Owners of concrete swimming pools want the floor and lower walls cleaned without pushing a brush or running a cable into the water. They need an automatic suction pool cleaner: a head on the end of a floating hose, driven only by the pool's own filter pump. It must find its way over the whole floor by itself, swallow leaves, sand and small gravel, and sink and land upright when dropped in. Pumps differ, so the owner must be able to set how hard it holds the floor with whatever is in a pocket. Parts that wear on concrete must be replaceable at home with ordinary hand tools, and one hand should lift the head out.

It lives in chlorinated water and, between uses, in full sun. The maker is a plastics moulder. Mouldings must be usable as they leave the tool, with no machining afterwards, and heads are assembled by hand at benches.

| Target or limit | Value |
|---|---|
| Volume | 100,000 a year |
| Width × length × height, with hose connection | at most 400 × 300 × 250 mm |
| Mass, dry | at most 3 kg |
| Water drawn through the head | about 95 l/min |
| Suction available at the head | 0.3 bar |
| Hose cuff to fit (1.5 inch pool hose) | push fit, bore 38.1 mm |
| Travel on a flat floor | at least 3 m/min |
| Change of heading | at least 90° each way, within every 5 min |
| Hose's resistance to turning | 0.2 N m |
| Tightest cove between floor and wall | 305 mm radius |

## Design

**What the water can pay for**

All power comes from 95 l/min. I give about 1.4 l/s to propulsion and keep the rest for control. A nozzle of 14 × 28 mm with round ends has 350 mm², so the jet runs at 4 m/s and costs ½ρv² = 8 kPa of the 30 kPa available. Everything downstream is wider; the outlet's bore is 29 mm. The jet rises 31 mm behind the turbine shaft. Its push is 1.4 kg/s × 4 m/s = 5.6 N, or 0.17 N m stalled. At half the jet's speed that leaves about 0.085 N m at 613 rpm.

**Walking instead of rolling**

Wheels are the obvious choice. A 60 mm wheel at 3 m/min turns at 16 rpm, so it needs about 38:1 of gearing in gritty water. Walking needs none. Two eccentrics on the turbine shaft, half a turn apart with a throw of 3 mm, each rock a fork 66 mm tall. Each fork turns a pod at the side of the head through 2.6° each way.

At mid-stroke 0.085 N m / 3 mm gives 28 N, and at 66 mm that is 1.9 N m. The need is about 10 N of weight and suction (an estimate) on the rear shoes, 90 mm from the axis, or 0.9 N m. Stalled at mid-stroke, with one pod taking everything, the 11 mm square that drives it sees only about 15 MPa in shear; a jam nearer the end of a stroke loads it more, and what fork and square then bear has to be worked out before release.

The eccentrics run between ball-bearing rollers, since sliding there at 613 rpm would waste torque. Rollers and shaft bearings are bought, with acetal races and stainless balls, and run flooded.

**Feet that push one way**

Each pod has two feet that lean 30° rearward and fold 15° further when pressed. One full fold moves the head 25 × (sin 45° − sin 30°) = 5.2 mm, and the round shoe rolls another 1.9 mm. Two folds a turn give 8.7 m/min at best, so slip and part folds may take more than half before the target is lost.

The springs must be soft, or they push the head back as hard as forward. At 0.14 N/mm, compressed 3.5 mm and acting 11.5 mm from the pivot, one yields at about 0.45 N on the shoe.

**Holding the floor without a fixed skirt**

A fixed skirt low enough to seal would stop at the first pebble. Between the pods the side walls hang to 6 mm. Front and rear are closed by sprung flaps. The front one rests 0.8 mm off the floor and lifts 17°, to 11 mm. The rear one rests on a three-sided cam turned by a coin, which sets its gap to about 1.9, 3.3 or 5.4 mm to suit the pump. Soft wings on the pods widen the footprint to 347 mm.

**A clock made of water**

Gearing the hose connection to the main turbine would need a reversing clutch and a timer. A second turbine fed from two ports, one for each direction, reverses by moving water alone. A notched disc opens one port, then neither, then the other.

The disc needs its own slow drive. A paddle rotor at about 710 rpm works through six stages of 11 to 39 teeth, 1,986:1, and turns it once in 2.8 minutes. This water enters through a screen with 1 mm slots, and the rotor has at least 1.2 mm of room around its paddles.

The ports are 36° and 28° wide. Equal turns would swing the head back and forth between the same two headings.

**Turning against the hose**

The steering turbine gives about 0.003 N m. Teeth of 11 to 78 and 11 to 147, module 1, make 95:1. Less a tenth at each mesh, that is 0.23 N m at about 15° a second. The large gear lies flat round the outlet, inside the shell, and carries the hose cone. The cone grows from 37 to 39.2 mm, so a 38.1 mm cuff grips half way down. A bushing 40 mm long keeps the hose from cocking it.

**Sinking and landing on its feet**

Four foam rings on the deck displace 26 cm³ each. They lift the top by about 1 N and leave an estimated 1.9 N of weight in water. At 37 mm above the centre of mass, that lift rights the head with at most 0.037 N m, when it lies on its side. Air caught low down works against it, so landing upright isn't shown until the balance is calculated. Air is the enemy, so shell, cone gear, pods and turbine are vented, and a chimney empties the space under the deck.

Surface tension holds air back at a small vent, and about 190 cm³ would cancel the 1.9 N. Openings of 2 × 4 mm in the pods and 2 × 6 mm in the bezels that close the flap bays would keep about 115 cm³ in, or 1.1 N. So each pod has two openings 8 mm square in its top wall. They hold back 3.7 mm of air, of which 3.5 mm stands in the wall itself. Each bezel has two notches of 12 × 4 mm in its top edge, which leave about 7 mm of air under 62 cm² of ceiling. That is 43 cm³, or 0.4 N.

The hollows under the wings are 3 mm deep, and vents of 2.5 mm leave them full, which adds 44 cm³. Gearbox and turbine, vented through 1.2 and 3.5 mm, can keep an estimated 50 cm³ between them. In all that is about 137 cm³, or 1.3 N, and leaves 0.6 N to sink the head. So the wings need vents 8 mm wide as well, which would give back 0.4 N.

The notches also open about 200 mm² to water over the flaps, against 1,700 mm² under the side walls. What that costs in hold is to be tested.

**Mouldings used as they fall**

At 100,000 a year nearly every plastic piece is injection moulded, with 1° of draft on walls and 0.6° on ribs and bores. Fits get a short straight land or crush ribs in place of machining.

- Shell, trim and bumper are ASA for the sun; the hidden housings are ABS.
- Turbines, bushings and all gears but the large one are acetal, which runs wet without grease; the large gear and its hose cone are one piece of copolyester. The acetal wheels are fed through three gates to stay round.
- The forks are glass-filled polypropylene, the shoes EPDM and the wings polyurethane.
- The turbine halves are spin welded and the pod halves welded by ultrasound, because neither hollow can be drawn from one tool.
- Screws, springs, spindles and the feet's pins are stainless.
- How long acetal and springs last in chlorine, and pods, wings and cone in the sun, needs ageing tests.

There are no cables, and the only hose is the owner's.

**Bench order and home repair**

Steering gear, floats and cone go on the upper middle body, then shell and trim. Gearbox, turbine and screen drop into the lower middle body, which is screwed up from below; the bumper follows. The base, with forks and flaps fitted, is raised so that the rollers straddle the eccentrics. Pods and wings come last.

At home, one screw opens the hatch under the turbine. A plug prised out frees a wing and uncovers the one hexagon screw that holds the pod, and shoes pull off their posts. Each flap's pin draws out once its clip is off; getting the flap past its bezel has yet to be tried. The screen is brushed through an opening at the tail.

**Check against the brief**

- Volume: not shown. The processes suit 100,000 a year, but cavities, cycle times and bench hours are still to be planned.
- Size: met, 347 × 260 × 215 mm against 400 × 300 × 250 mm.
- Mass: 2.5 kg estimated, against 3 kg; to be weighed. The trim has a handle for one hand; whether its screws and snaps carry the head full of water needs a calculation.
- Flow and suction: the nozzle takes 8 of 30 kPa; the whole path is to be tested, with leaves, sand and gravel.
- Cuff: met; 38.1 mm lies half way between the cone's 37 and 39.2 mm.
- Travel: to be tested; 8.7 m/min is the ceiling without slip.
- Heading: a cycle takes 2.8 minutes. Turns of about 230° and 140° are estimates, to be tested, as is how much of a floor they cover.
- Hose resistance: 0.23 N m at working speed and 0.46 N m stalled, against 0.2 N m, by calculation; to be tested. The cone's friction on its bushing under suction must still be added.
- Cove: missed. Nose-first at rest there are 2 mm under the wings' rear roots, but sideways on the wing tips would have to bend √(305² − 86²) − √(305² − 173²) − 5.5 = 36 mm before the feet stand. Folded feet lower the head by another 4 mm, which nose-first sets the ends of the wings' roots on the cove as well. So each wing must have those ends raised and hinge upward along its pod, far enough to free its tip by 40 mm; a wing that yields steadies the head less against the hose's pull, which is to be tested, like the climb up the lower wall.

Weak spots, all of them open:

- The belly stands 9 mm up, and 5 mm on fully folded feet, so larger gravel is left behind or trodden on. The buyer must say what size counts as small; if it is more, the belly has to rise.
- Along a tight cove the wing tips, not the feet, carry the head.
- Flap bays, wings, gearbox and turbine can hold about 137 cm³ of air until the owner rocks the head under water. By calculation it sinks even when simply dropped in, but with only 0.6 N, or 1.0 N once the wings have wider vents; drop tests have to confirm it.

You will find neither the hinged wings nor their wider vents in the model that follows. The hinges hold up its release, since without them the head can hang on its wing tips in a tight cove. Still to be worked out is a hinge soft enough to fold there under so light a head, and stiff enough to steady it against the hose.

design.py (build123d, millimetres) builds the pieces and their assembly, and ends with product, the parts list, where each made piece names the folder of its shop programs. Its other words: bodies: what moves as one, the first standing still; joins: how the copies of a body hold; joints: a tree, each at 0 in the pose drawn; stops: copies that meet at the end of a range; loops: pins that close a linkage; couples: gears, screws, belts and cables; followers: pushed along until they touch; springs: their two ends; order: each copy with the way it comes from, and how far; show: about six seconds of the product at work; along: threaded on before the wire is fixed; limbs: a latch, tab or flap that bends as part of its piece; yearly: how many are made in a year; spec: the ratings, loads, sizes and flows of such a product; drives: what moves each axis; balances: it walks, flies, swims or balances. Part 1 of 3:

FILE: design.py
"""Suction pool cleaner head. The nose points to -y, and the hose axis is z. Housings, trim and wings share that origin; all else has its own."""
import math
from bisect import bisect
from functools import cache
from itertools import accumulate

from build123d import *


WALL, THIN, RIB_T, RIB_H = 3.5, 2.5, 2.2, 12  # housings; small mouldings; ribs
DRAFT, FINE = 1, 0.6  # degrees: walls; ribs and bores
PLAY = 0.3  # between mouldings that pass each other
SLIP, LAND = 0.15, 2.9  # a close clearance, and the length that is left without draft for a fit
BARB = 0.6  # how far a snap catches
KNURL_GRIP = 0.08  # the knurled spindles are this much larger than their holes; the knurl adds 0.2, lies wholly in its boss and is not drawn
GATE_D, DIMPLE_D, DIMPLE_DEPTH, GATES = 1.2, 3.6, 0.5, 3  # a gear is fed by a ring of pin gates, each in a dimple

# Thread-forming screws: diameter, pilot, clearance hole, boss
SCREW_D, PILOT_D, CLEAR_D, BOSS_D = 4.2, 3.3, 4.6, 9
BIG_SCREW_D, BIG_PILOT_D, BIG_CLEAR_D, BIG_BOSS_D = 4.8, 3.8, 5.2, 10
SMALL_SCREW_D, SMALL_PILOT_D, SMALL_CLEAR_D = 2.9, 2.3, 3.2

# Hull. Its rim from nose to tail: x, y, how far the wall leans in, how full the shoulder is
RIM = [(0, -130, 0.04, 6), (30, -129, 0.04, 6), (53, -126, 0.05, 5.6), (72, -119, 0.08, 5.2), (86, -109, 0.11, 5), (97, -94, 0.13, 5),
       (105, -74, 0.15, 5), (110, -49, 0.16, 5), (113, -19, 0.17, 5), (115, 14, 0.18, 5), (115, 47, 0.18, 5.2), (114, 76, 0.16, 5.6),
       (111, 94, 0.15, 5.8), (104, 106, 0.14, 6), (91, 113, 0.12, 6.5), (70, 116, 0.08, 8), (36, 116, 0.05, 9), (0, 116, 0.05, 9)]
RIM_Z, CROWN_Z, CROWN_Y, SPINE_R = 72, 190, 70, 300  # heights
SCALLOP_X, SCALLOP_Z, SCALLOP_Y, SCALLOP_DEPTH, SCALLOP_R = 105, 126, (38, -98), 3.4, 90  # the long hollow in each flank
TAIL_HALF, TAIL_Y, TAIL_LEAN = 64, 115, 4  # the recess in the rear wall
REAR_VENT = (38, 92, 5)  # half width, top and corner radius of the opening through which the screen is brushed

# Dish, with its steps, collar and finger scoop
OPENING = [(0, -67), (29, -64), (44, -58), (57, -46), (66, -30), (70, -12), (72, 13), (73, 35), (71, 49), (65, 59), (55, 63), (29, 64), (0, 64)]
DISH_Z, DISH_SLOPE, DISH_LEAN = 175, 0.22, 0.33  # the plane of its edge, and its wall's lean
STEP_R, STEP_Y, STEP_PITCH, STEP_Z, STEP_RISE, STEP_CROWN, STEPS = 86, -31.5, 12, 169, 5, 8, 3
DISH_FLOOR_Z = 154.5
COLLAR_D, COLLAR_BORE, COLLAR_Z, COLLAR_BLEND = 53, 47, 179, 2
PIP_SIZE, PIP_H, PIPS = (2.8, 1.2), 0.4, 4  # on the collar's top
SCOOP = [(199, 61, 42, 19), (176, 60, 46, 18), (163, 57, 51, 16), (150, 50, 59, 12)]  # z, half width, front, corner radius
VENT_AT, VENT_SIZE, VENT_ANGLE = (66, 52), (9.5, 3.4), 62
LUG_X, LUG_Y, LUG_T, LUG_Z = 50.5, (-56, -48.5), 1.4, 159  # two small ribs in the front of the dish

# Trim
TRIM_T, FACET_W, FACET_DROP = 3, 9, 1.3  # the facet runs round the opening
SEAM = [(-122, 117.5), (-110, 123), (-95, 131), (-71, 141), (-43, 147), (-12, 150), (26, 151)]  # y, z of its lower edge beside the scallop
SEAM_REAR = [(36, 140), (56, 145), (82, 158)]
SHOULDER = [(106, 76), (86, 84), (72, 85)]  # its rear edge in plan, from the flank inward
HANDLE_SIDE, HANDLE_CORNER, HANDLE_Y = (66.5, 97), (58, 104.5), 107
HANDLE_RIBS, HANDLE_RIB_Z = (66.5, 78, 89.5, 101), (182, 181, 179, 177)
HANDLE_EDGE_R = 1  # the rear edge ends level with the last rib, and is rounded for the fingers
TRIM_SCREW_AT, TRIM_SEAT_Z, TRIM_WELL_D = (70.5, 64), 184, 9.6
SLOT_AT, SLOT_SIZE = (66.5, 77.5), (9.5, 3)
LEG_AT, LEG_SIZE, CATCH_Z = (40, -90), (8, 2), 133  # the snap legs under the nose
BADGE_Y, BADGE_Z, BADGE_SLOPE, BADGE_SIZE, BADGE_T = -97.5, 143, 36, (21, 19), 1.6

# Bumper
BUMPER = [(0, -139), (31, -138), (55, -135), (75, -127), (91, -115), (102, -98), (110, -77), (116, -50), (119, -20), (121, 14), (121, 47),
          (120, 78), (116, 96), (107, 109), (93, 117), (71, 120.5), (36, 120), (0, 120)]
BUMPER_ROWS = [(48, 0), (56, 0.13), (64, 0.33), (71, 0.64), (76, 1)]  # z, and the share of the way in to the lip
BUMPER_LIP, SHELF_Z = 2, RIM_Z - PLAY
BUMPER_NOTCH = [(66, 117.8), (76, 125)]  # it steps in at the tail, as the shell does
BUMPER_SCREWS = [(102, 62), (97, -48)]

# Wings
WING_CENTRE, WING_R, WING_SWEEP = (120, -3), 53.5, (32, 25)  # the tip's arc; angles of the front and rear edge
WING_Z, WING_EDGE, WING_TOP, WING_BEVEL, WING_BLEND = 5.5, 1.5, 12, 8, 6  # heights
WING_PANEL = [(98, -60), (118, -50, 8), (125, -38, 10), (151, -29, 10), (151, 21, 14), (98, 38)]  # x, y, corner radius
WING_RIB_X, WING_RIB_PITCH, WING_RIBS = 141, 7.4, 5
WING_TAB = (-85, 71)  # its ends along the pod
WING_VENTS = [(95.5, -40), (95.5, 34)]

# Middle bodies
WAIST = [(0, -122, 300), (81, -112, 38), (95, -5, 300), (95, 107, 32)]  # x, y, corner radius
BASE_Z, SPLIT_Z, DECK_Z, ROOF_Z = 56, 92, 112, 136
TONGUE_H = 2
CHAMBER_X, CHAMBER_Y = 50, (-76, 22)
SHELL_SCREWS = [((82, 38), 158), ((66, -62), 137)]  # place, and height of the seat
LONG_SCREW_AT, LONG_POST_D = (72, 6), 10.6
# The floats stand on the deck, 37 above the centre of mass and about the hose axis, so that the head rights itself; they leave it 1.9 N in water
FLOATS_AT, FLOAT_D, FLOAT_BORE, FLOAT_H = [(72.7, 12.5), (72.7, -25.8)], 38, 10, 24.5
FLOOR_RIBS_X, FLOOR_RIBS_Y = 32, (-77.6, 23.6, 54)
DECK_VENTS, AIR_VENT_D, FLOOD_HOLE_D = [(62, 86), (20, -98)], 1.2, 3.5  # the vents are fine where the water goes on to the gearbox
SCREEN_HALF, SCREEN_Y, SCREEN_T, SCREEN_SLOTS, SCREEN_PITCH, SCREEN_SLOT = 36, 100.4, 2, 29, 2.4, (10.5, 1)
CHIMNEY_AT, CHIMNEY_BORE, CHIMNEY_Z, CHIMNEY_SLOT = (0, 96), 7, 138, (5, SCREEN_SLOT[1])  # it lets the air out from under the deck
OUTLET_BORE, OUTLET_D, OUTLET_Z = 29, 35.3, 175.5

# Main turbine
AXLE_Y = -34
TURBINE_D, TURBINE_W, TURBINE_HUB_D, VANES = 76, 48, 34, 8
ECCENTRIC_D, THROW, ECCENTRIC_X = 28, 3, 42.5
NECK_D, BEARING_X, GUIDE_PIN_D = 14, 53.5, 4
WELD_D, SHEAR_BEAD, FLOOD_R = 31.7, 0.3, 10.4  # the spin weld and its interference a side; where the flood holes lie
BEARING, BEARING_KEY = (10, 26, 8), (2, 3)  # bore, outside and width as 6000; the key's height and width
JOURNAL_RIBS, RIB_GRIP = 12, 0.08  # crush ribs keep the inner races from creeping, and the seats keep them on
ROLLER, ROLLER_X = (8, 22, 7), 35  # as 608

# Lower body
BELLY_Z, SIDE_X = 9, 53
SKIRT_Z, SKIRT_Y = 6, (-79, 62)  # from flap to flap the side walls hang below the belly and keep the suction in; on folded feet they are 2 off the floor
TROUGH = [(-79, BASE_Z), (-78.5, 36), (-57, 18), (-56.8, BELLY_Z), (46, BELLY_Z), (46.2, 20), (56, 32), (56.5, BASE_Z)]  # y, z of its outside
BASE_SCREWS, BASE_PEG = [(58.5, -85), (58.5, 45)], 9  # a locating peg stands this far behind each screw
HATCH_X, HATCH_Y, HATCH_SCREW_AT, LEDGE_Z = 39, (-19, 39), (0, 28), 15.5
NOZZLE_AT, NOZZLE_SIZE, NOZZLE_Z, NOZZLE_TAPER = (0, -3), (28, 14), 52, 4

# A-frames, saddle and bushings
POD_Z, FRAME_X, FRAME_T = 26, 47.5, 4
FORK_H, FORK_HALF, FORK_W = SPLIT_Z - POD_Z, (ECCENTRIC_D + ROLLER[1]) / 2 + SLIP, 13
FORK_SWING = 4  # degrees each way between the ribs that keep a fork upright until the eccentric is in it
JOURNAL_D, SHAFT_D, SHAFT_END_X, SQUARE, SQUARE_L = 15, 8, 11, 11, 12
STUD_BORE, STAKE_D, STAKE_H = 4, 10.4, 0.9  # the hollow studs that carry the rollers, and their staked heads
BUSHING_D, BUSHING_FLATS = 30, 20.4
SADDLE_W, SADDLE_Y, SADDLE_Z, SADDLE_SCREW_Y, SADDLE_PEG_Y, CAP_T = 36, (-19, 11), 23, -12, 7.5, 4  # y from the pods' axis

# Pods and feet; a pod's own x runs rearward, its y upward
POD_X, POD_W = 56, 34
POD_TOP = [(-72, -13, 4), (-72, 8, 6), (-62, 15, 12), (-26, 19.5, 60), (54, 19.5, 60)]
POD_BOTTOM = [(98, -13, 4), (72, -17, 20), (24, -14, 300), (-30, -18, 20)]
FOOT_PIVOTS, FOOT_GAPS = [(-60, 3), (78, 3)], [(-67, -31), (73, 110)]
FOOT_L, FOOT_W, FOOT_R, FOOT_SOLE, FOOT_LEAN, FOOT_FOLD = 25, 22, 5.5, 21, 30, 15
FOOT_PIN, STOP_W, STOPS = (4, 30), 3.6, [(9, 6), (14, 8)]  # each stop's place along the foot, and its length
FOOT_SPRING_AT, FOOT_SPRING_FROM, FOOT_SPRING_TO, FOOT_SPRING_D, FOOT_WIRE, FOOT_SPRING_FREE = 11.5, -3, 17, 6.5, 0.4, 23.5  # 0.45 N on a shoe begins to fold its foot, 0.6 N ends it
SHOE_W, SHOE_POSTS, SHOE_POST_L = 26, [(5.5, 4.4), (-5.5, 3.4)], 7  # the posts' places and diameters
WEAR_MARK = (1.5, 2)  # width and depth of the groove by which a worn shoe is told
SHOE_R = POD_Z + FOOT_PIVOTS[0][1] - FOOT_L * math.cos(math.radians(FOOT_LEAN))
PLUG_D, PLUG_BEAD, PLUG_WALL, PLUG_FINGERS, PLUG_SLOPE, PLUG_HEAD = 16, 0.35, 1, 6, 40, (21, 2.6)  # the slope is the bead's back, from the axis
HOOK_X, HOOK_W, HOOK_TOE, HOOK_Y, HOOK_H = (-22, 55), 7, 4, 4, 4
POD_VENTS_X, POD_VENT_W = (-10, 42), 8  # square, and so wide that surface tension keeps hardly any air in
TONGUE_L, DIRECTOR = 1.6, (0.7, 0.5)  # the welded tongue; width and height of its energy director

FLAP_Y, FLAP_Z, FLAP_PIN_D = (-105, 94), 42, 4.5
CLIP, CLIP_X = (3.2, 7, 0.6), -SIDE_X - 0.2  # groove, outside and thickness of a retaining clip to DIN 6799
FLAP_HALF, FLAP_L, FLAP_R, FLAP_T, FLAP_ANGLE, FLAP_LIFT = 47, 42, (7, 12), 2.4, 44, 17
FLAP_FLARE, FLAP_FLARE_Y = 2.3, (13, 19)  # past the bezel's ears the flap widens to the side walls
COIL_R, COIL_TURNS, COIL_PITCH, FLAP_WIRE, COIL_LEGS, COIL_FREE = 3.1, 4, 1, 0.8, [(-70, 13.7), (-51.9, 15.3)], -40  # legs: heading and length
COIL_SEAT = COIL_R + FLAP_WIRE / 2 + SLIP
BEZEL_GAP, BEZEL_DROP, BEZEL_EAR, BEZEL_ARM = 8, 14, 6, (9.5, 1.6)  # the snap arm's lower edge, and its thickness
BEZEL_VENT_X, BEZEL_VENT = 36, (12, 4)  # two notches in its top edge let the air out of the flap's bay
DIAL_AHEAD, DIAL_D, CAM_R, DIAL_HOLE_D, DIAL_FIN = 14, 12.4, 5.6, 10, 2.4
DETENT, DETENT_ARM = 0.7, (3, 14)  # depth of the notches in the right wall; the sprung arm's distance from the axis, and its length
DIAL_SETTINGS = [(45, 5.3), (0, 4.5), (-90, 3.7)]  # I, II, III: the dial's angle, and the height of the flat that carries the flap
DIAL_RANGE = [DIAL_SETTINGS[-1][0] - 2, DIAL_SETTINGS[0][0] + 2]  # its stops lie just beyond III and I
REAR_FLAP_ANGLE = FLAP_ANGLE - 4.5

# Timing gearbox
BACKLASH, SHIFT = 0.1, 0.35  # in modules, for each gear
GEARBOX_AT, GEARBOX_Z = (0, 56), 51
TIMING_MODULE, TIMING_PINION, TIMING_WHEEL, TIMING_GEARS = 0.8, 11, 39, 5
TIMING_CENTRES = TIMING_MODULE * (TIMING_PINION + TIMING_WHEEL) / 2
CASE_X, CASE_HALF, CASE_R, CASE_T, CASE_H = (-37.5, 18), 17.5, 10, 2, 29.7
LATCH_X, LATCH_W, LATCH_T, LATCH_L, LUG_PROUD = -10, 10, 1.4, 8, 1  # the lid's two snap arms, and the lugs under which they catch
DRAIN_AT, DRAIN_D, JET_AT, JET_D = (-27, -10), 6, (12.5, 5.6), 3.5  # the jet: x and z
SPINDLE, SPINDLE_Z, ROTOR_Z, ROTOR_D, STACK_Z, LAYER, WHEEL_T = (3, 30), 1, 7.5, 30, 10.5, 3.2, 2.4
ROTOR_SPINDLE_D, KNURL_L, ROTOR_T, GRIT_GAP = 4, 5, 1.5, 1.2  # all round the rotor there is room for what passes the screen
LID_VENT_AT, TIMING_GATE_R = (-30, 0), 8
OUTPUT_Z, OUTPUT_D, OUTPUT_FLATS = STACK_Z + TIMING_GEARS * LAYER, 7, 5.4
VALVE_D, VALVE_T, VALVE_HUB_L, VALVE_NOTCH, VALVE_RAMP, RING_D, RING_T = 44, 2.3, 4, 32, 30, 20, 1.5
VALVE_SPRING_D, VALVE_WIRE, VALVE_SPRING_FREE = 13, 0.7, 8.5  # the flats are 5.8 in the disc, and still 2.8 on the free spring
RING_Z = GEARBOX_Z + CASE_H + CASE_T
VALVE_SPRING_L = SPLIT_Z - VALVE_T - RING_Z - RING_T

# Steering
STEER_D, STEER_VANES, STEER_DISC_D, STEER_DISC_Z, STEER_SPINDLE_D, STEER_SCREW_AT = 59, 24, 48, 12, 8, (42, 56)
# In each cycle of 168 s the head makes a long turn of about 230 degrees and a short one of 140 the other way, and runs straight for 80% of the time
PORT_R, PORT_ANGLES, STEER_GAP = (7.5, 20.5), (36, 28), 4  # left and right port; the gap lets the spent water round the vanes
LANE, LANE_ANGLE, LANE_WALL = (13, 21), 35, 1.5  # the channel's sides, from the spindle; where it leaves the port
STEER_MODULE, STEER_PINION, IDLER_WHEEL, CONE_TEETH = 1, 11, 78, 147
STEER_CENTRES = STEER_MODULE * (STEER_PINION + IDLER_WHEEL) / 2, STEER_MODULE * (STEER_PINION + CONE_TEETH) / 2
IDLER_Y = (STEER_CENTRES[1] ** 2 + GEARBOX_AT[1] ** 2 - STEER_CENTRES[0] ** 2) / (2 * GEARBOX_AT[1])
IDLER_AT, IDLER_Z, IDLER_T, IDLER_PIN = (math.sqrt(STEER_CENTRES[1] ** 2 - IDLER_Y ** 2), IDLER_Y), 129.5, 5, (5, 30)
IDLER_HUB, PINION_H, IDLER_GATE_R = 2.5, 7.5, 10
IDLER_TOP = IDLER_Z + IDLER_T + IDLER_HUB + PINION_H
SPINDLE_GEAR_Z, SPINDLE_GEAR_T, SPINDLE_END_D, SPINDLE_FLATS = 128.5, 7, 6.4, 5

# Hose cone, for the push-fit cuff of 1.5 inch pool hose: a bore of 38.1 grips on its lower half, and its shoulder keeps the cuff off the collar
CONE_TIP_D, CONE_FOOT_D, CONE_BORE, CONE_TIP_Z, CONE_SHOULDER_Z = 37, 39.2, 30.4, 215, COLLAR_Z + 1  # heights
CONE_GEAR_Z, CONE_GEAR_T, CONE_WEB_Z, CONE_WEB_R = 138, 6, 150, (27.5, 58)  # the web slopes between these radii
CONE_VENTS, CONE_VENT_D = 6, 8
BUSH_D, BUSH_L, BUSH_LIP, BUSH_RIBS = 39.4, 40, 1.5, 6


# Outlines and drafted features

def tan(degrees):
    return math.tan(math.radians(degrees))


def polar(r, degrees, about=(0, 0)):
    return about[0] + r * math.cos(math.radians(degrees)), about[1] + r * math.sin(math.radians(degrees))


def pair(*places):
    """Each place on the left and on the right."""
    return [(side * x, y) for x, y in places for side in (1, -1)]


def mirrored(half):
    """A whole outline from its half on +x."""
    return [*half, *((-x, *rest) for x, *rest in reversed(half) if x)]


def both(solid):
    """A feature on +x and its mirror image."""
    return [solid, solid.mirror(Plane.YZ)]


def remove(*solids):
    add(list(solids), mode=Mode.SUBTRACT)


def outline(corners):
    """A face through corners (x, y) or (x, y, radius)."""
    face = Face(Wire.make_polygon([c[:2] for c in corners]))
    for x, y, r in (c for c in corners if len(c) > 2 and c[2] > 0):
        face = face.fillet_2d(r, [face.vertices().sort_by_distance((x, y, 0))[0]])
    return face if face.normal_at().Z > 0 else -face


def grown(face, by):
    return Face(face.outer_wire().offset_2d(by)) if by else face


def oblong(xs, ys, r=0):
    return outline([(xs[0], ys[0], r), (xs[1], ys[0], r), (xs[1], ys[1], r), (xs[0], ys[1], r)])


def about(middle, width):
    return middle - width / 2, middle + width / 2


def prism(sketch, z0, z1, draft=DRAFT):
    """The sketch at z0, drawn to z1; it narrows on the way by the draft."""
    face = sketch.faces()[0]
    face, way = face if face.normal_at().Z > 0 else -face, Vector(0, 0, abs(z1 - z0))
    solid = Solid.extrude_taper(face, way, draft) if draft else Solid.extrude(face, way)
    return (solid if (solid.center().Z > 0) == (z1 > z0) else solid.mirror(Plane.XY)).translate((0, 0, z0))


def eased(solid, end, r):
    """The solid, rounded along the edge of its bottom (0) or top (-1)."""
    return solid.fillet(r, solid.faces().sort_by(Axis.Z)[end].edges())


def post(at, d, z0, z1, draft=FINE):
    """A boss, pin or hole of diameter d at z0; it narrows toward z1 by the draft."""
    height, plane = abs(z1 - z0), Plane((*at, z0), x_dir=(3, 2, 0), z_dir=(0, 0, z1 - z0))
    return Solid.make_cone(d / 2, d / 2 - height * tan(draft), height, plane) if draft else Solid.make_cylinder(d / 2, height, plane)


def pilot(at, d, z0, z1):
    """The hole for a thread-forming screw that enters at z0, with its lead-in."""
    return post(at, d + abs(z1 - z0) * tan(FINE), z0, z1).fuse(post(at, d + 1.2, z0, z0 + math.copysign(0.8, z1 - z0), 45))


def landed(at, d, z0, z1):
    """A hole for a pin: straight for a land above z0, then widening upward by the draft."""
    return post(at, d, z0, z0 + LAND, 0).fuse(post(at, d, z0 + LAND, z1, -FINE))


def journal(bore, z0, z1):
    """The stub for a bearing: a ribbed land at the shoulder z0, then draft, then a lead-in."""
    crests = post((0, 0), bore + RIB_GRIP, z0, z0 + LAND, 0) & post((0, 0), bore - 0.6, z0 + LAND, z0, -30)
    ribs = [crests & prism(Rot(Z=360 * k / JOURNAL_RIBS) * oblong((bore / 4, bore), about(0, 1.2)), z0, z1, 0) for k in range(JOURNAL_RIBS)]
    return (post((0, 0), bore - 0.2, z0, z1) & post((0, 0), bore - 1, z1, z0, -45)).fuse(*ribs)


def gates(r):
    """The places of a gear's pin gates."""
    return [polar(r, 360 * k / GATES) for k in range(GATES)]


def dimples(r):
    """The wells in a gear's underside in which its gates break off, clear of whatever runs below."""
    return [post(at, DIMPLE_D, 0, DIMPLE_DEPTH, 30).cut(post(at, GATE_D, 0, DIMPLE_DEPTH, -10)) for at in gates(r)]


def across(sketch, x0, x1):
    """A sketch in (y, z), drawn along x."""
    return Solid.extrude(Plane.YZ.offset(x0) * sketch.faces()[0], (x1 - x0, 0, 0))


def axle(at, d, x0, x1):
    """A cylinder along x through (y, z)."""
    return Solid.make_cylinder(d / 2, abs(x1 - x0), Plane((min(x0, x1), *at), x_dir=(0, 0, 1), z_dir=(1, 0, 0)))


def funnel(at, d, x0, x1):
    """The lead-in of a hole along x: it opens at x0 and meets the hole at x1."""
    return Solid.make_cone(d / 2 + abs(x1 - x0), d / 2, abs(x1 - x0), Plane((x0, *at), x_dir=(0, 0, 1), z_dir=(x1 - x0, 0, 0)))


def slot(at, size, angle):
    with BuildSketch() as sketch:
        with Locations(at):
            SlotOverall(*size, rotation=angle)
    return sketch.sketch


def inset(points, by):
    """A closed outline of points, anticlockwise, moved inward."""
    spots = [Vector(*p[:2]) for p in points]
    ways = [((spots[(k + 1) % len(spots)] - p).normalized() + (p - spots[k - 1]).normalized()).normalized() for k, p in enumerate(spots)]
    return [(p.X - by * w.Y, p.Y + by * w.X) for p, w in zip(spots, ways)]


def flowing(rings, ruled=False):
    """A solid lofted through closed, smooth rings of points."""
    first = [Vector(p) for p in rings[0]]
    knots = [0, *accumulate((b - a).length for a, b in zip(first, first[1:] + first[:1]))]
    return Solid.make_loft([Wire([Edge.make_spline([Vector(p) for p in ring], periodic=True, parameters=knots)]) for ring in rings], ruled)


def level(points, z):
    return [(x, y, z) for x, y in points]


def disc(r, at=(0, 0)):
    return Face(Wire.make_circle(r, Plane((*at, 0))))


def flatted(d, flats):
    """A round with two flats."""
    return (disc(d / 2) & oblong(about(0, 2 * d), about(0, flats))).faces()[0]


def sector(radii, middle, angle):
    """A piece of a ring, this many degrees wide about its middle."""
    inner, outer = ([polar(r, middle + k * angle / 2) for k in (-1, 0, 1)] for r in radii)
    return Face(Wire([Edge.make_three_point_arc(*outer), Edge.make_line(outer[2], inner[2]), Edge.make_three_point_arc(*inner[::-1]), Edge.make_line(inner[0], outer[0])]))


def teeth(module, count, shift):
    """An involute gear of 20 degrees, with a tooth on +x. Each flank is the arc through three of its points."""
    pitch = module * count / 2
    base, tip, root = pitch * math.cos(math.radians(20)), pitch + module * (1 + shift), pitch - module * (1.25 - shift)
    involute = lambda r: math.tan(math.acos(base / r)) - math.acos(base / r)
    half = lambda r: math.degrees(module * (math.pi / 2 + 2 * shift * tan(20) - BACKLASH) / (2 * pitch) + involute(pitch) - involute(r))
    start, step, edges = max(base, root), 360 / count, []
    for k in range(count):
        up, down, beside = ([polar(r, k * step + turn + way * half(r)) for r in (start, 0.6 * start + 0.4 * tip, tip)] for turn, way in ((0, -1), (0, 1), (step, -1)))
        gap = [down[0], polar(root, k * step + half(start)), polar(root, (k + 1) * step - half(start)), beside[0]] if root < base else [down[0], beside[0]]
        edges += [Edge.make_three_point_arc(*up), Edge.make_line(up[2], down[2]), Edge.make_three_point_arc(*down[::-1]), *map(Edge.make_line, gap, gap[1:])]
    return Face(Wire(edges))


# The skin. Each body takes a depth: 0 gives the shell's outside, WALL its inside.

def meridian(x, y, lean, full, count=17):
    """Points at even steps from the rim, up the wall and over the shoulder, to near the hose axis."""
    fine = []
    for k in range(800):
        turn = (k / 800) ** 2 * math.pi / 2
        rise = math.sin(turn) ** (2 / full)
        share = (1 - lean * rise) * math.cos(turn) ** (2 / full)
        spine = CROWN_Z - (CROWN_Y - share * y) ** 2 / (2 * SPINE_R)
        if share > 0.2:
            fine.append(Vector(share * x, share * y, RIM_Z + rise * (spine - RIM_Z)))
    run = [0, *accumulate((b - a).length for a, b in zip(fine, fine[1:]))]
    spots = [(min(bisect(run, s := run[-1] * k / (count - 1)), len(run) - 1) - 1, s) for k in range(count)]
    return [fine[i] + (fine[i + 1] - fine[i]) * ((s - run[i]) / (run[i + 1] - run[i])) for i, s in spots]


@cache
def hull(depth):
    """The dome from which shell and trim are cut. The inner ones reach below the rim."""
    rings = list(zip(*(meridian(*station) for station in mirrored(RIM))))
    moved = []
    for i, ring in enumerate(rings):
        below, above = rings[max(i - 1, 0)], rings[min(i + 1, len(rings) - 1)]
        outward = [(ring[(j + 1) % len(ring)] - ring[j - 1]).cross(above[j] - below[j]).normalized() for j in range(len(ring))]
        moved.append([p - n * depth for p, n in zip(ring, outward)])
    foot = RIM_Z - (depth > 0)
    moved[0] = [p + (q - p) * ((foot - p.Z) / (q.Z - p.Z)) for p, q in zip(*moved[:2])]
    moved[-1] = [Vector(p.X, p.Y, CROWN_Z - CROWN_Y * (CROWN_Y - 2 * p.Y) / (2 * SPINE_R) - depth) for p in moved[-1]]
    return flowing(moved)


def terrace(k, depth):
    """One of the dish's curved steps: a low dome with a rounded nose."""
    r, z = STEP_R - depth, STEP_Z - k * STEP_RISE - depth
    with BuildPart() as step:
        with BuildSketch(Plane.YZ) as profile:
            with BuildLine():
                TangentArc((0, z + STEP_CROWN), (r, z), tangent=(1, 0))
                Polyline((r, z), (r + 12, z - 40), (0, z - 40), (0, z + STEP_CROWN))
            make_face()
            if not depth:
                fillet(profile.vertices().sort_by_distance((r, z, 0))[0], 3)
        revolve(axis=Axis.Z)
    return Pos(0, STEP_Y + STEP_R - 1 - k * STEP_PITCH) * Rot(Z=10) * step.part


def collar(depth):
    """The ring round the hose cone. Inside, it hangs down and keeps the cone gear on its bushing; four slits let the air out from under the dish."""
    if depth:
        slits = [prism(Rot(Z=turn) * oblong(about(0, 2 * COLLAR_D), about(0, 5)), CONE_WEB_Z, COLLAR_Z + 1, FINE) for turn in (0, 90)]
        return post((0, 0), COLLAR_BORE + 2 * WALL, COLLAR_Z, CONE_WEB_Z + 2 * PLAY).cut(*slits)
    with BuildPart() as ring:
        with BuildSketch(Plane.XZ) as profile:
            Polygon((0, COLLAR_Z), (0, STEP_Z - 4), (COLLAR_D / 2 + 1, STEP_Z - 4), (COLLAR_D / 2, COLLAR_Z), align=None)
            fillet(profile.vertices().group_by(Axis.Y)[-1].sort_by(Axis.X)[-1], 1)
        revolve(axis=Axis.Z)
        with PolarLocations(COLLAR_BORE / 2 + 1.1, PIPS):
            add(prism(slot((0, 0), PIP_SIZE, 90), COLLAR_Z, COLLAR_Z + PIP_H, 30))
    return ring.part


def dish_round_collar():
    """The dish less the collar, which is blended into the top step."""
    cutter = dish(0).cut(collar(0))
    at_foot = lambda p: abs(math.hypot(p.X, p.Y) - COLLAR_D / 2 - 0.5) < 0.5 and p.Z < COLLAR_Z - 1.5
    return cutter.fillet(COLLAR_BLEND, [e for e in cutter.edges() if e.geom_type != GeomType.LINE and at_foot(e @ 0.5)])


def dish(depth):
    """What is taken out of the crown round the hose cone."""
    edge, rear = mirrored(OPENING), len(OPENING) - 1
    rings = [[(x, y, DISH_Z + DISH_SLOPE * y + up) for x, y in inset(edge[rear:] + edge[:rear], -up * DISH_LEAN - depth)] for up in (-27, 18)]
    ground = prism(oblong((-100, 100), (-100, 100)), 110, DISH_FLOOR_Z - depth, 0)
    return flowing(rings, True).cut(ground).cut(*(terrace(k, depth) for k in range(STEPS)))


def scoop(depth):
    """The finger room, which runs under the handle and out at the tail."""
    rows = [(z - depth * (k > 1) * (k - 1) / 2, half + depth, front - depth, r + depth) for k, (z, half, front, r) in enumerate(SCOOP)]
    return Solid.make_loft([(Pos(0, 0, z) * oblong((-half, half), (front, 160), r)).outer_wire() for z, half, front, r in rows])


def tail(depth):
    """The shallow recess in the rear wall, below the handle."""
    half, y = TAIL_HALF + depth * 0.4 + 7, TAIL_Y - depth - 130 * tan(TAIL_LEAN)
    top, foot = ([(-half + less, y + back, z), (half - less, y + back, z), (half - less + 30, y + back + 30, z), (less - half - 30, y + back + 30, z)]
                 for z, back, less in ((RIM_Z + 130, 0, 14), (RIM_Z - 10, 140 * tan(TAIL_LEAN), 7)))
    return Solid.make_loft([Wire.make_polygon(foot), Wire.make_polygon(top)], True)


def scallop(depth):
    """The long hollow in the left flank: blunt at the rear, running out toward the nose."""
    rear, front = SCALLOP_Y
    sections = []
    for k in range(18):
        t = k / 17
        y = rear + (front - rear) * t
        deep = (SCALLOP_DEPTH + 4) * (1 - math.exp(-14 * t)) * (1 - t ** 4) - 4
        x, z = SCALLOP_X - 11 * t ** 2 - 12 * t ** 5, SCALLOP_Z - 16 * t ** 2
        x, z = polar(SCALLOP_R - deep, 16, (x, z))
        sections.append(Wire.make_circle(SCALLOP_R + depth * min(1, 0.3 + 6 * t, 0.3 + 4 * (1 - t)), Plane((x, y, z), x_dir=(1, 0, 0), z_dir=(0, -1, 0))))
    return Solid.make_loft(sections)


def shell_vents():
    """Air leaves by two slots in the dish, and by two under the slots of the trim."""
    return [vent for plan in (slot(VENT_AT, VENT_SIZE, 180 - VENT_ANGLE), slot(SLOT_AT, SLOT_SIZE, 90)) for vent in both(prism(plan, 160, 192, FINE))]


def rear_vent():
    """With the bumper's arch, it lays the screen open to the water and to a brush"""
    half, top, r = REAR_VENT
    return Solid.extrude(Plane.XZ.offset(-TAIL_Y + 2 * WALL) * outline(mirrored([(half + 1, RIM_Z - 1), (half, top, r)])), (0, 4 * WALL, 0))


def socket_plan(at, wall=0):
    """The slot for a leg of the trim, with room in front for it to bend"""
    return oblong(about(at[0], LEG_SIZE[0] + 2 * (PLAY + wall)), (at[1] - LEG_SIZE[1] - BARB - PLAY - wall, at[1] + SLIP + wall), wall)


def shell_sockets():
    return [prism(socket_plan(at), CATCH_Z, CATCH_Z + 22, -FINE) for at in pair(LEG_AT)]


def trim_leg(at):
    """Its barb snaps under the socket's end. With the screws out, the trim is tipped up and slid forward to free it"""
    y, tip_z, nose = at[1], CATCH_Z - 5, at[1] + SLIP + BARB
    side = outline([(y - LEG_SIZE[1] - 0.3, CATCH_Z + 22), (y - LEG_SIZE[1], tip_z), (y - 0.8, tip_z), (nose, CATCH_Z - 0.8), (nose, CATCH_Z - SLIP),
                    (y, CATCH_Z - SLIP), (y + 0.25, CATCH_Z + 22)])
    return across(side, *about(at[0], 2 * LEG_SIZE[0])) & prism(oblong(about(at[0], LEG_SIZE[0] + 0.4), about(y, 20)), CATCH_Z + 22, tip_z, FINE)


def make_shell():
    well_z = TRIM_SEAT_Z - 2
    with BuildPart() as room:
        add(hull(WALL))
        for cutter in (dish(WALL), scoop(WALL), tail(WALL), *both(scallop(WALL))):
            remove(cutter)
        remove(*(post(at, BOSS_D + 0.6, z + 32, z) for at, z in SHELL_SCREWS for at in pair(at)))
        remove(*(prism(socket_plan(at, THIN), CATCH_Z + 20, CATCH_Z, FINE) for at in pair(LEG_AT)))
        remove(*(post(at, TRIM_WELL_D + 7, well_z + 8, well_z - THIN) for at in pair(TRIM_SCREW_AT)))
        remove(*(post(at, BIG_BOSS_D, well_z, well_z - 19) for at in pair(TRIM_SCREW_AT)))
        remove(*collar(WALL).solids())
        remove(*(rib for x, y in FLOATS_AT for rib in both(prism(oblong((x + 7, x + 30), about(y, RIB_T)), DECK_Z + FLOAT_H + 35, DECK_Z + FLOAT_H + PLAY, FINE))))  # keep the floats down
        remove(post(IDLER_AT, 12, SCOOP[-1][0], IDLER_TOP + 0.5).cut(post(IDLER_AT, 8.6, IDLER_TOP, SCOOP[-1][0] + 1)))  # keeps the intermediate gear down
    lugs = both(prism(oblong(about(LUG_X, LUG_T), LUG_Y, 0.5), DISH_FLOOR_Z - 1, LUG_Z))
    with BuildPart() as shell:
        add(hull(0))
        for cutter in (dish_round_collar().cut(*lugs), scoop(0), tail(0), *both(scallop(0))):
            remove(cutter)
        remove(room.part)
        remove(post((0, 0), COLLAR_BORE + 0.6, CONE_WEB_Z, COLLAR_Z + 1))
        remove(*(post(at, TRIM_WELL_D + 3.2, well_z + 10, well_z) for at in pair(TRIM_SCREW_AT)))
        remove(*(pilot(at, BIG_PILOT_D, well_z, well_z - 17.5) for at in pair(TRIM_SCREW_AT)))
        remove(*(pilot(at, PILOT_D, z, z + 14) for at, z in SHELL_SCREWS for at in pair(at)))
        remove(*shell_vents(), *shell_sockets(), rear_vent())
    return shell.part


def under_seam(lift=0):
    """All that lies below the trim's lower edge."""
    with BuildSketch() as side:
        with BuildLine():
            Spline(*SEAM, tangents=[(1, 0.35), (1, 0)])
            TangentArc(SEAM[-1], SEAM_REAR[0], tangent=(1, -0.25))
            ThreePointArc(*SEAM_REAR)
            Polyline(SEAM_REAR[-1], (200, SEAM_REAR[-1][1]), (200, 0), (-200, 0), (-200, SEAM[0][1]), SEAM[0])
        make_face()
    return across(Pos(0, lift) * side.sketch, -200, 200)


def under_handle(z):
    """All that lies under the handle's rear edge, up to z"""
    return prism(oblong(about(0, 2 * SHOULDER[-1][0]), (HANDLE_SIDE[1], HANDLE_Y + 10)), SCOOP[-1][0], z, 0)


def behind_handle():
    """All that lies behind the trim's rear edge, and under it where the fingers grip."""
    with BuildSketch() as plan:
        with BuildLine():
            for side in (1, -1):
                shoulder, (middle, corner) = [(side * x, y) for x, y in SHOULDER], [(side * x, y) for x, y in (HANDLE_SIDE, HANDLE_CORNER)]
                ThreePointArc(*shoulder)
                ThreePointArc(shoulder[-1], middle, corner)
                Polyline(shoulder[0], (side * 140, shoulder[0][1]), (side * 140, 140), (0, 140))
            ThreePointArc(HANDLE_CORNER, (0, HANDLE_Y), (-HANDLE_CORNER[0], HANDLE_CORNER[1]))
        make_face()
    edge_z = HANDLE_RIB_Z[-1]
    cutter = prism(plan.sketch, 120, 210, 0).fuse(under_handle(edge_z))
    return cutter.fillet(HANDLE_EDGE_R, cutter.edges().filter_by(GeomType.CIRCLE).filter_by_position(Axis.Z, edge_z - 1, edge_z + 1))


BADGE_PLANE = Plane((0, BADGE_Y, BADGE_Z), x_dir=(1, 0, 0), z_dir=(0, *polar(1, 90 + BADGE_SLOPE)))


def trim_opening(dome):
    """The opening over the dish, and the facet that falls toward it."""
    edge = mirrored(OPENING)
    crease = inset(edge, -1.5 * FACET_W)
    on_dome = lambda ring, up: [(x, y, max(p.Z for p, _ in dome.find_intersection_points(Axis((x, y, 0), (0, 0, 1)))) + up) for x, y in ring]
    return flowing([level(edge, 140), on_dome(edge, -FACET_DROP), on_dome(crease, FACET_DROP / 2), level(crease, 210)], True)


def make_trim():
    outside, inside = hull(-PLAY - TRIM_T), hull(-PLAY)
    well_z = TRIM_SEAT_Z - 2
    ribs = [eased(prism(oblong(about(0, 2 * SCOOP[1][1] - 6), about(y, 2.8)), z + 20, z, FINE), 0, 1.1) for y, z in zip(HANDLE_RIBS, HANDLE_RIB_Z)]
    wells = [post(at, TRIM_WELL_D + 2.6, well_z + 10, well_z) for at in pair(TRIM_SCREW_AT)]
    legs = [trim_leg(at) for at in pair(LEG_AT)]
    with BuildPart() as trim:
        add(outside)
        remove(inside.cut(*ribs, *wells, *legs))
        remove(under_seam().cut(*legs))
        remove(behind_handle())
        remove(trim_opening(outside))
        remove(*both(prism(slot(SLOT_AT, SLOT_SIZE, 90), 180, 200, FINE)))
        remove(*(post(at, TRIM_WELL_D + 0.2, TRIM_SEAT_Z + 10, TRIM_SEAT_Z) for at in pair(TRIM_SCREW_AT)))
        remove(*(post(at, BIG_CLEAR_D, TRIM_SEAT_Z + 1, well_z - 1, 0) for at in pair(TRIM_SCREW_AT)))
        recess = oblong(about(0, BADGE_SIZE[0] + 2), about(0, BADGE_SIZE[1] + 3), 1)
        remove(Solid.extrude(BADGE_PLANE * recess, (0, 0, 8)))
    return trim.part


def make_badge():
    with BuildPart() as badge:
        with BuildSketch():
            RectangleRounded(*BADGE_SIZE, 1)
        extrude(amount=BADGE_T, taper=DRAFT)
        chamfer(badge.edges().group_by(Axis.Z)[-1], 0.6)
    return badge.part


@cache
def waist(depth=0):
    """The outline at which the two middle bodies meet."""
    return grown(outline(mirrored(WAIST)), -depth)


def bumper_skirt(depth):
    lip, foot = inset(mirrored(RIM), -BUMPER_LIP), mirrored(BUMPER)
    rows = [(z - 1, share) for z, share in BUMPER_ROWS[:3]] + [(SHELF_Z - WALL, 0.6)] if depth else BUMPER_ROWS
    return flowing([level(inset([(x + share * (u - x), y + share * (v - y)) for (x, y), (u, v) in zip(foot, lip)], depth), z) for z, share in rows])


def bumper_arch():
    """The opening at the tail, by which water reaches the screen."""
    arch = outline(mirrored([(TAIL_HALF + 10, BUMPER_ROWS[0][0] - 1), (TAIL_HALF, SHELF_Z - WALL - 1, 6)]))
    return Solid.extrude(Plane.XZ.offset(-110) * arch, (0, 20, 0))


def make_bumper():
    top_z, under_z = BUMPER_ROWS[-1][0], SHELF_Z - WALL
    with BuildPart() as bumper:
        add(bumper_skirt(0))
        remove(bumper_skirt(WALL))
        remove(flowing([level(inset(mirrored(RIM), -gap), z) for gap, z in ((0.4, SHELF_Z), (0.55, top_z + 1))], True))  # seat of the shell's rim
        remove(prism(waist(0.3), SHELF_Z + 1, under_z - 1))
        remove(prism(oblong((-40, 40), (100, 110), 3), SHELF_Z + 1, under_z - 1))  # water to the screen
        remove(bumper_arch())
        remove(prism(outline(mirrored(BUMPER_NOTCH)), top_z + 1, BUMPER_ROWS[0][0] - 1))
        remove(*(post(at, CLEAR_D + 0.1, SHELF_Z + 1, under_z - 1) for at in pair(*BUMPER_SCREWS)))
    return bumper.part


def wing_plan(root):
    """The blade's outline, from x = root outward."""
    front, rear = polar(WING_R, WING_SWEEP[0] - 90, WING_CENTRE), polar(WING_R, 90 - WING_SWEEP[1], WING_CENTRE)
    with BuildSketch() as plan:
        with BuildLine():
            ThreePointArc(front, polar(WING_R, 0, WING_CENTRE), rear)
            Polyline(rear, (root, rear[1] + (rear[0] - root) * tan(WING_SWEEP[1])), (root, front[1] - (front[0] - root) * tan(WING_SWEEP[0])), front)
        make_face()
    return plan.sketch.face()


def wing_hole():
    """It fits the plug closely, which so keeps the hooks from sliding back."""
    return axle((AXLE_Y, POD_Z), PLUG_D + 0.1, POD_X + POD_W - 1, POD_X + POD_W + 4)


def wing_vents():
    return [post(at, THIN, WING_Z, WING_TOP + 1) for at in WING_VENTS]


@cache
def make_left_wing():
    root, edge_z, panel_z = POD_X + POD_W, WING_Z + WING_EDGE, WING_TOP - 0.7
    plan, bevel = wing_plan(root - 20), math.degrees(math.atan(WING_BEVEL / (WING_TOP - edge_z)))
    with BuildPart() as wing:
        add(prism(plan, WING_Z, edge_z, 0))
        add(eased(prism(plan, edge_z, WING_TOP, bevel), -1, WING_BLEND))
        remove(prism(grown(plan, -THIN), WING_Z, WING_TOP - WALL, bevel))
        remove(prism(oblong((0, root + 1), (-120, 120)), 0, 20, 0))
        remove(prism(outline(WING_PANEL), WING_TOP + 0.1, panel_z, 30))
        with BuildSketch(Plane.XY.offset(panel_z)):
            for k in range(WING_RIBS):
                x = WING_RIB_X - k * WING_RIB_PITCH
                SlotArc(Edge.make_three_point_arc((x, -12 - 1.5 * k), (x - 0.5, 4), (x - 4, 20 + 2.5 * k)), 2)
        extrude(amount=1)
        tip = WING_CENTRE[0] + WING_R
        wear = outline([(tip - WING_BEVEL + 0.5, WING_TOP - 1.5), (tip - WING_BEVEL + 0.5, WING_TOP + 0.2), (tip - 4, WING_TOP - 2), (tip - 4, WING_TOP - 3.5)])
        add([Solid.extrude(Plane.XZ.offset(-WING_CENTRE[1] + y) * wear, (0, -1, 0)) for y in (-6.5, -0.5, 5.5)])  # wear marks
        add(prism(Pos(*WING_CENTRE) * sector((WING_R - 4.9, WING_R - 3.9), 0, 23), WING_TOP - 3.5, WING_TOP - 1.6, 0))  # and the line that ends them
        tab = outline([(WING_TAB[0], WING_Z), (WING_TAB[1], WING_Z), (WING_TAB[1], WING_TOP, 3), (34, POD_Z + 13, 10), (-68, POD_Z + 13, 10), (WING_TAB[0], WING_TOP, 3)])
        add(across(tab, root, root + THIN))
        behind, half = root - WALL - 0.1, HOOK_W / 2  # both hooks point rearward and fill the height of their slots
        toe = outline([(behind, -half), (behind, half + HOOK_TOE - 1.5), (behind - 0.6, half + HOOK_TOE), (behind - 3, half + HOOK_TOE), (behind - 3, -half, 1.5)])
        for hook in (oblong((behind - 1, root + 1), (-half, half)), toe):
            add([prism(Pos(0, AXLE_Y + x) * hook, POD_Z + HOOK_Y + HOOK_H / 2, POD_Z + HOOK_Y + end * HOOK_H, FINE) for x in HOOK_X for end in (0, 1)])
        remove(wing_hole(), *wing_vents())
    return wing.part


def make_right_wing():
    with BuildPart() as wing:
        add(make_left_wing().mirror(Plane.YZ))
    return wing.part


# The middle bodies, which enclose turbine

def chamber(grow=0):
    return oblong(about(0, 2 * (CHAMBER_X + grow)), (CHAMBER_Y[0] - grow, CHAMBER_Y[1] + grow), 2 + grow)


def bearing_pedestals(wall_z):
    """Both halves of the bearing seats that stand on the floor or hang from the deck, whose outside is at wall_z."""
    way, end = math.copysign(1, SPLIT_Z - wall_z), BEARING_X + BEARING[2]
    add(both(prism(oblong((CHAMBER_X + 1.5, end + 3.6), about(AXLE_Y, BEARING[1] + 11), 1), wall_z + way, SPLIT_Z, FINE)))
    hollow = prism(oblong((BEARING_X, end + 0.4), about(AXLE_Y, BEARING[1] + 4.6), 1), wall_z - way, SPLIT_Z, FINE)
    remove(*both(hollow.cut(axle((AXLE_Y, SPLIT_Z), BEARING[1] + 2 * WALL, 0, 80))))
    remove(*both(axle((AXLE_Y, SPLIT_Z), BEARING[1] + 0.1, 0, 80) & prism(oblong((BEARING_X - PLAY, end + PLAY), about(AXLE_Y, 60)), SPLIT_Z + way, wall_z, FINE)))
    remove(*both(axle((AXLE_Y, SPLIT_Z), NECK_D + 5, CHAMBER_X - 2, end + 1)))  # the seat touches the outer race only
    remove(axle((AXLE_Y, SPLIT_Z), GUIDE_PIN_D + 1.5, end, end + 5))  # the groove that only the left end's pin finds


def gearbox_plan(grow=0, rear=0):
    return oblong((CASE_X[0] - grow, CASE_X[1] + grow), (-CASE_HALF - grow, CASE_HALF + grow + rear), CASE_R + grow)


def pocket_plan(grow=0):
    """The gearbox's pocket, with room behind it for the water to reach the jet."""
    return Pos(*GEARBOX_AT) * gearbox_plan(CASE_T + PLAY + grow, 4)


def lower_middle_holes():
    drain = GEARBOX_AT[0] + DRAIN_AT[0], GEARBOX_AT[1] + DRAIN_AT[1]
    return [*(post(at, CLEAR_D + 0.8, SPLIT_Z + 1, BASE_Z - 1) for at in pair(LONG_SCREW_AT)), post(drain, DRAIN_D + 3.25, GEARBOX_Z + 1, GEARBOX_Z - WALL - 1)]


def screen_window():
    return prism(oblong(about(0, 2 * SCREEN_HALF), (SCREEN_Y - 6, SCREEN_Y + 12)), SPLIT_Z + TONGUE_H, BASE_Z + WALL + 4)


def make_lower_middle_body():
    floor_z, guide_z = BASE_Z + WALL, GEARBOX_Z + 17
    with BuildPart() as body:
        add(eased(prism(waist(), SPLIT_Z, BASE_Z, 2), 0, WALL))
        add(prism(waist(1.9), SPLIT_Z, SPLIT_Z + TONGUE_H, 0))
        ribs = [oblong((-100, 100), about(y, RIB_T)) for y in FLOOR_RIBS_Y] + [oblong(about(x, RIB_T), (-130, CHAMBER_Y[0])) for x in (-FLOOR_RIBS_X, FLOOR_RIBS_X)]
        remove(eased(prism(waist(WALL), SPLIT_Z + TONGUE_H, floor_z, 2), 0, 1.2).cut(*(prism(rib, floor_z, floor_z + RIB_H, FINE) for rib in ribs)))
        # Turbine chamber, open downward
        add(prism(chamber(WALL), floor_z, SPLIT_Z, FINE))
        remove(prism(chamber(0.2), SPLIT_Z, BASE_Z, FINE))
        bearing_pedestals(BASE_Z)
        key_y = AXLE_Y + BEARING[1] / 2 + BEARING_KEY[0] + 0.2
        remove(*both(prism(oblong((BEARING_X - 0.2, BEARING_X + BEARING[2] + 0.2), (AXLE_Y, key_y)), SPLIT_Z, SPLIT_Z - BEARING_KEY[1] - 0.1)))
        # Gearbox pocket
        add([prism(pocket_plan(WALL), BASE_Z, GEARBOX_Z - WALL), prism(pocket_plan(WALL + PLAY), floor_z, guide_z, FINE)])
        remove(prism(pocket_plan(PLAY), floor_z + RIB_H, GEARBOX_Z, FINE))
        remove(prism(oblong((CASE_X[0] + 6, CASE_X[1] + 8), (GEARBOX_AT[1] + 9, GEARBOX_AT[1] + 32)), guide_z, floor_z))
        add([prism(oblong(about(LATCH_X + x, RIB_T), about(GEARBOX_AT[1] + CASE_HALF + CASE_T + PLAY + 3, 6)), GEARBOX_Z, floor_z, FINE) for x in (-12, 12)])
        # Window and groove for the screen
        add(both(prism(oblong((SCREEN_HALF - 1, SCREEN_HALF + 6), (SCREEN_Y - 3.2, SCREEN_Y + 5)), floor_z, SPLIT_Z, FINE)))
        remove(prism(oblong(about(0, 2 * SCREEN_HALF + 7), about(SCREEN_Y + SCREEN_T / 2, SCREEN_T + 1)), SPLIT_Z, floor_z, FINE))
        remove(screen_window())
        add(prism(oblong(about(0, THIN), (SCREEN_Y - 12, SCREEN_Y)), floor_z, SPLIT_Z - 2, FINE))  # backs the screen against a finger
        # Posts for the long screws, bosses and ears
        add([post(at, LONG_POST_D, floor_z, SPLIT_Z) for at in pair(LONG_SCREW_AT)])
        add([post(at, BOSS_D, floor_z, floor_z + 13) for at in pair(*BASE_SCREWS)])
        add([post((x, y + BASE_PEG), 3, BASE_Z, BASE_Z - THIN, 3) for x, y in pair(*BASE_SCREWS)])
        for x, y in BUMPER_SCREWS:
            add(both(post((x, y), BOSS_D + 0.4, SPLIT_Z, SHELF_Z)) + both(prism(oblong((x - 8.5, x), about(y, THIN + 0.4)), SPLIT_Z, SHELF_Z, FINE)))
        remove(*(pilot(at, PILOT_D, SHELF_Z, SHELF_Z + 17) for at in pair(*BUMPER_SCREWS)))
        remove(*(pilot(at, PILOT_D, BASE_Z, BASE_Z + 14) for at in pair(*BASE_SCREWS)))
        remove(*lower_middle_holes())
    return body.part


def chimney_flue():
    """Its slot is as fine as the screen's, and stands so high that the air below it overcomes the water's surface tension."""
    cap_z = CHIMNEY_Z - RIB_T
    return post(CHIMNEY_AT, CHIMNEY_BORE, DECK_Z - WALL, cap_z).fuse(prism(slot(CHIMNEY_AT, CHIMNEY_SLOT, 0), cap_z, CHIMNEY_Z + 1, FINE))


def upper_middle_holes():
    outlet = post((0, 0), OUTLET_BORE + 0.6, ROOF_Z - 4, OUTLET_Z + 1).fuse(post((0, 0), OUTLET_BORE + 5, ROOF_Z - 4, ROOF_Z + 1, 32))
    return [outlet, chimney_flue(), post(GEARBOX_AT, STEER_SPINDLE_D + 0.8, DECK_Z - 4, SPINDLE_GEAR_Z), *(post(at, AIR_VENT_D, DECK_Z - 4, DECK_Z + 1) for at in pair(*DECK_VENTS)),
            *(post(at, CLEAR_D + 0.1, z - 4, z + 1) for at, z in SHELL_SCREWS for at in pair(at))]

def make_upper_middle_body():
    under_z, lip_z = DECK_Z - WALL, SPLIT_Z + THIN
    hood = lambda depth: across(outline([(-90, 80), (40, 80), (40, ROOF_Z - depth), (-58 + depth * 0.4, ROOF_Z - depth, 30 - depth), (-90, ROOF_Z - 32 - depth * 1.4)]), -70, 70)
    with BuildPart() as body:
        add([prism(waist(), SPLIT_Z, lip_z), eased(prism(waist(0.2), lip_z, DECK_Z, 10), -1, WALL)])
        remove(eased(prism(waist(WALL), SPLIT_Z, under_z, 10), -1, 1.2))
        remove(prism(waist(1.7), SPLIT_Z, SPLIT_Z + TONGUE_H + PLAY, 0))
        add([prism(oblong((-x, x), about(y, RIB_T)), DECK_Z, DECK_Z + RIB_H, FINE) for (x, y), _ in SHELL_SCREWS])
        # Turbine chamber with its hood and outlet
        add([prism(chamber(WALL), under_z, SPLIT_Z, FINE), prism(chamber(WALL - 0.2), DECK_Z, ROOF_Z, FINE) & hood(0)])
        add(post((0, 0), OUTLET_D, ROOF_Z, OUTLET_Z) & post((0, 0), OUTLET_D - 2, OUTLET_Z, ROOF_Z, -30))
        remove(prism(chamber(0.2), SPLIT_Z, ROOF_Z, FINE) & hood(WALL))
        remove(prism(oblong((-15, 15), about(CHAMBER_Y[1], 10)), SPLIT_Z, under_z - 2))  # where the steering water drains
        bearing_pedestals(DECK_Z)
        # Towers whose cups centre the shell's bosses, the floats' posts, the gears' seats, and bosses
        for at, z in SHELL_SCREWS:
            add(both(post(at, 15.6, DECK_Z, z + THIN, DRAFT)))
            remove(*both(post(at, 10.6, under_z, z - WALL, DRAFT)), *both(post(at, BOSS_D + 0.2, z, z + THIN, -20)))
        for at in pair(*FLOATS_AT):
            add(post(at, FLOAT_BORE - 0.2, DECK_Z, DECK_Z + 14, 2))
            remove(post(at, FLOAT_BORE - 2 * RIB_T, DECK_Z + 14, DECK_Z))
        add([post(GEARBOX_AT, STEER_SPINDLE_D + 6, DECK_Z, SPINDLE_GEAR_Z - 0.5), post(IDLER_AT, IDLER_PIN[0] + 6, DECK_Z, IDLER_Z - 0.1)])
        pin_z = IDLER_TOP - 0.5 - IDLER_PIN[1]
        remove(post(IDLER_AT, IDLER_PIN[0] - KNURL_GRIP, IDLER_Z, pin_z, 0))
        for at, z in ((LONG_SCREW_AT, SPLIT_Z), (STEER_SCREW_AT, SPLIT_Z + THIN)):
            add(both(post(at, BOSS_D + 0.4, under_z, z)))
            remove(*both(pilot(at, PILOT_D, z, under_z)))
        add(post(CHIMNEY_AT, CHIMNEY_BORE + 2 * RIB_T, DECK_Z - 1, CHIMNEY_Z))
        remove(*upper_middle_holes())
    return body.part


def make_screen():
    """Flat on its own xy plane, standing on its own x axis."""
    height = SPLIT_Z - BASE_Z - WALL - 0.2
    with BuildPart() as screen:
        with BuildSketch():
            Rectangle(2 * SCREEN_HALF + 5.6, height, align=(Align.CENTER, Align.MIN))
            with Locations((0, height / 2 + 0.5)), GridLocations(SCREEN_PITCH, 12, SCREEN_SLOTS, 2):
                SlotOverall(*SCREEN_SLOT, rotation=90, mode=Mode.SUBTRACT)
        extrude(amount=SCREEN_T)
        add(prism(oblong(about(0, 2 * SCREEN_HALF - 1), (height - 2, height)), 0, -4.4))
    return screen.part


def make_float():
    with BuildPart() as ring:
        with BuildSketch():
            Circle(FLOAT_D / 2)
            Circle(FLOAT_BORE / 2, mode=Mode.SUBTRACT)
        extrude(amount=FLOAT_H)
    return ring.part


# Main turbine: two halves, spin welded at the hub and stopped with their eccentrics half a turn apart. Its own z is the shaft, its x points rearward

def flood_holes(throw):
    """Through the eccentric's end. The two halves have them on opposite sides, so that water comes in below while the air leaves above."""
    return [post(polar(math.copysign(FLOOD_R, throw), turn), FLOOD_HOLE_D, ECCENTRIC_X - THIN - 1, ECCENTRIC_X + 1) for turn in (45, 135)]


def turbine_half(throw):
    """Half the vanes, a side disc, an eccentric and a journal."""
    side, r, hub = TURBINE_W / 2 - THIN, TURBINE_D / 2, TURBINE_HUB_D / 2
    end = BEARING_X + BEARING[2]
    with BuildPart() as half:
        add(post((0, 0), TURBINE_D, side, side + THIN, 0))
        with BuildSketch(mode=Mode.PRIVATE) as vane:
            with BuildLine():
                ThreePointArc((hub - 1.5, -1.4), ((hub + r) / 2, -0.4), (r - 0.9, -4.6))
                Line((r - 0.9, -4.6), (r - 0.3, -1.9))
                ThreePointArc((r - 0.3, -1.9), ((hub + r) / 2, 2.4), (hub - 1.5, 1.4))
                Line((hub - 1.5, 1.4), (hub - 1.5, -1.4))
            make_face()
        with PolarLocations(0, VANES):
            add(prism(vane.sketch, side, SLIP, FINE))  # the vanes pass each other while the hub is welded
        add(post((0, 0), TURBINE_HUB_D + 0.4, side, 0))
        add(post((0, throw), ECCENTRIC_D + 0.2, side + THIN, ECCENTRIC_X))
        add([post((0, 0), NECK_D + 0.2, ECCENTRIC_X, BEARING_X), journal(BEARING[0], BEARING_X, end)])
        remove(post((0, 0), TURBINE_HUB_D - 2 * THIN + 0.6, 0, side))
        remove(post((0, throw), ECCENTRIC_D - 2 * THIN, side, ECCENTRIC_X - THIN))
        remove(post((0, 0), NECK_D - 2 * THIN, ECCENTRIC_X - THIN, BEARING_X - THIN))
        remove(post((0, 0), BEARING[0] - 2 * THIN, BEARING_X - THIN, end - THIN), *flood_holes(throw))
    return half.part


def make_left_turbine_half(welded=True):
    """As moulded, its socket has a lead-in and then a shear bead, which the other half's tongue melts into the trap at its end."""
    with BuildPart() as half:
        add(turbine_half(THROW))
        add(post((0, 0), GUIDE_PIN_D, BEARING_X + BEARING[2], BEARING_X + BEARING[2] + 7))  # the long pin that prevents reversed fitting
        if welded:
            remove(post((0, 0), WELD_D, 0, TONGUE_H, 0))
        else:
            remove(post((0, 0), WELD_D + 0.1, 0, 0.6, 0), post((0, 0), WELD_D - 2 * SHEAR_BEAD, 0, TONGUE_H + 0.5, 0))
    return half.part


def make_right_turbine_half():
    with BuildPart() as half:
        add(turbine_half(-THROW).mirror(Plane.XY))
        add(post((0, 0), WELD_D, 0, TONGUE_H, 0).cut(post((0, 0), TURBINE_HUB_D - 2 * THIN + 0.6, 0, TONGUE_H, 0)))
    return half.part


# Lower body

HINGES_AT = [Pos(0, FLAP_Y[0], FLAP_Z), Pos(0, FLAP_Y[1], FLAP_Z) * Rot(Z=180)]


def detent():
    """The nose of the dial's sprung arm, and each notch for it."""
    tip = DIAL_HOLE_D / 2 + DETENT
    return outline([(tip - 1.1, -1.1), (tip, -0.2), (tip, 0.2), (tip - 1.1, 1.1)])


def dial_seat():
    """The hole for the dial's far end, with a notch for each setting. Opposite these its lug runs in a sector, whose ends are the stops."""
    r, (least, most) = DIAL_D / 2 + SLIP, DIAL_RANGE
    with BuildSketch() as hole:
        Circle(DIAL_HOLE_D / 2)
        add([Rot(Z=angle) * detent() for angle, _ in DIAL_SETTINGS])
        add(sector((1, r), 180 + (least + most) / 2, most - least))
        add([Rot(Z=angle) * (oblong((-2 * r, 0), about(0, DIAL_FIN)) & disc(r)) for angle in DIAL_RANGE])
    return hole.sketch
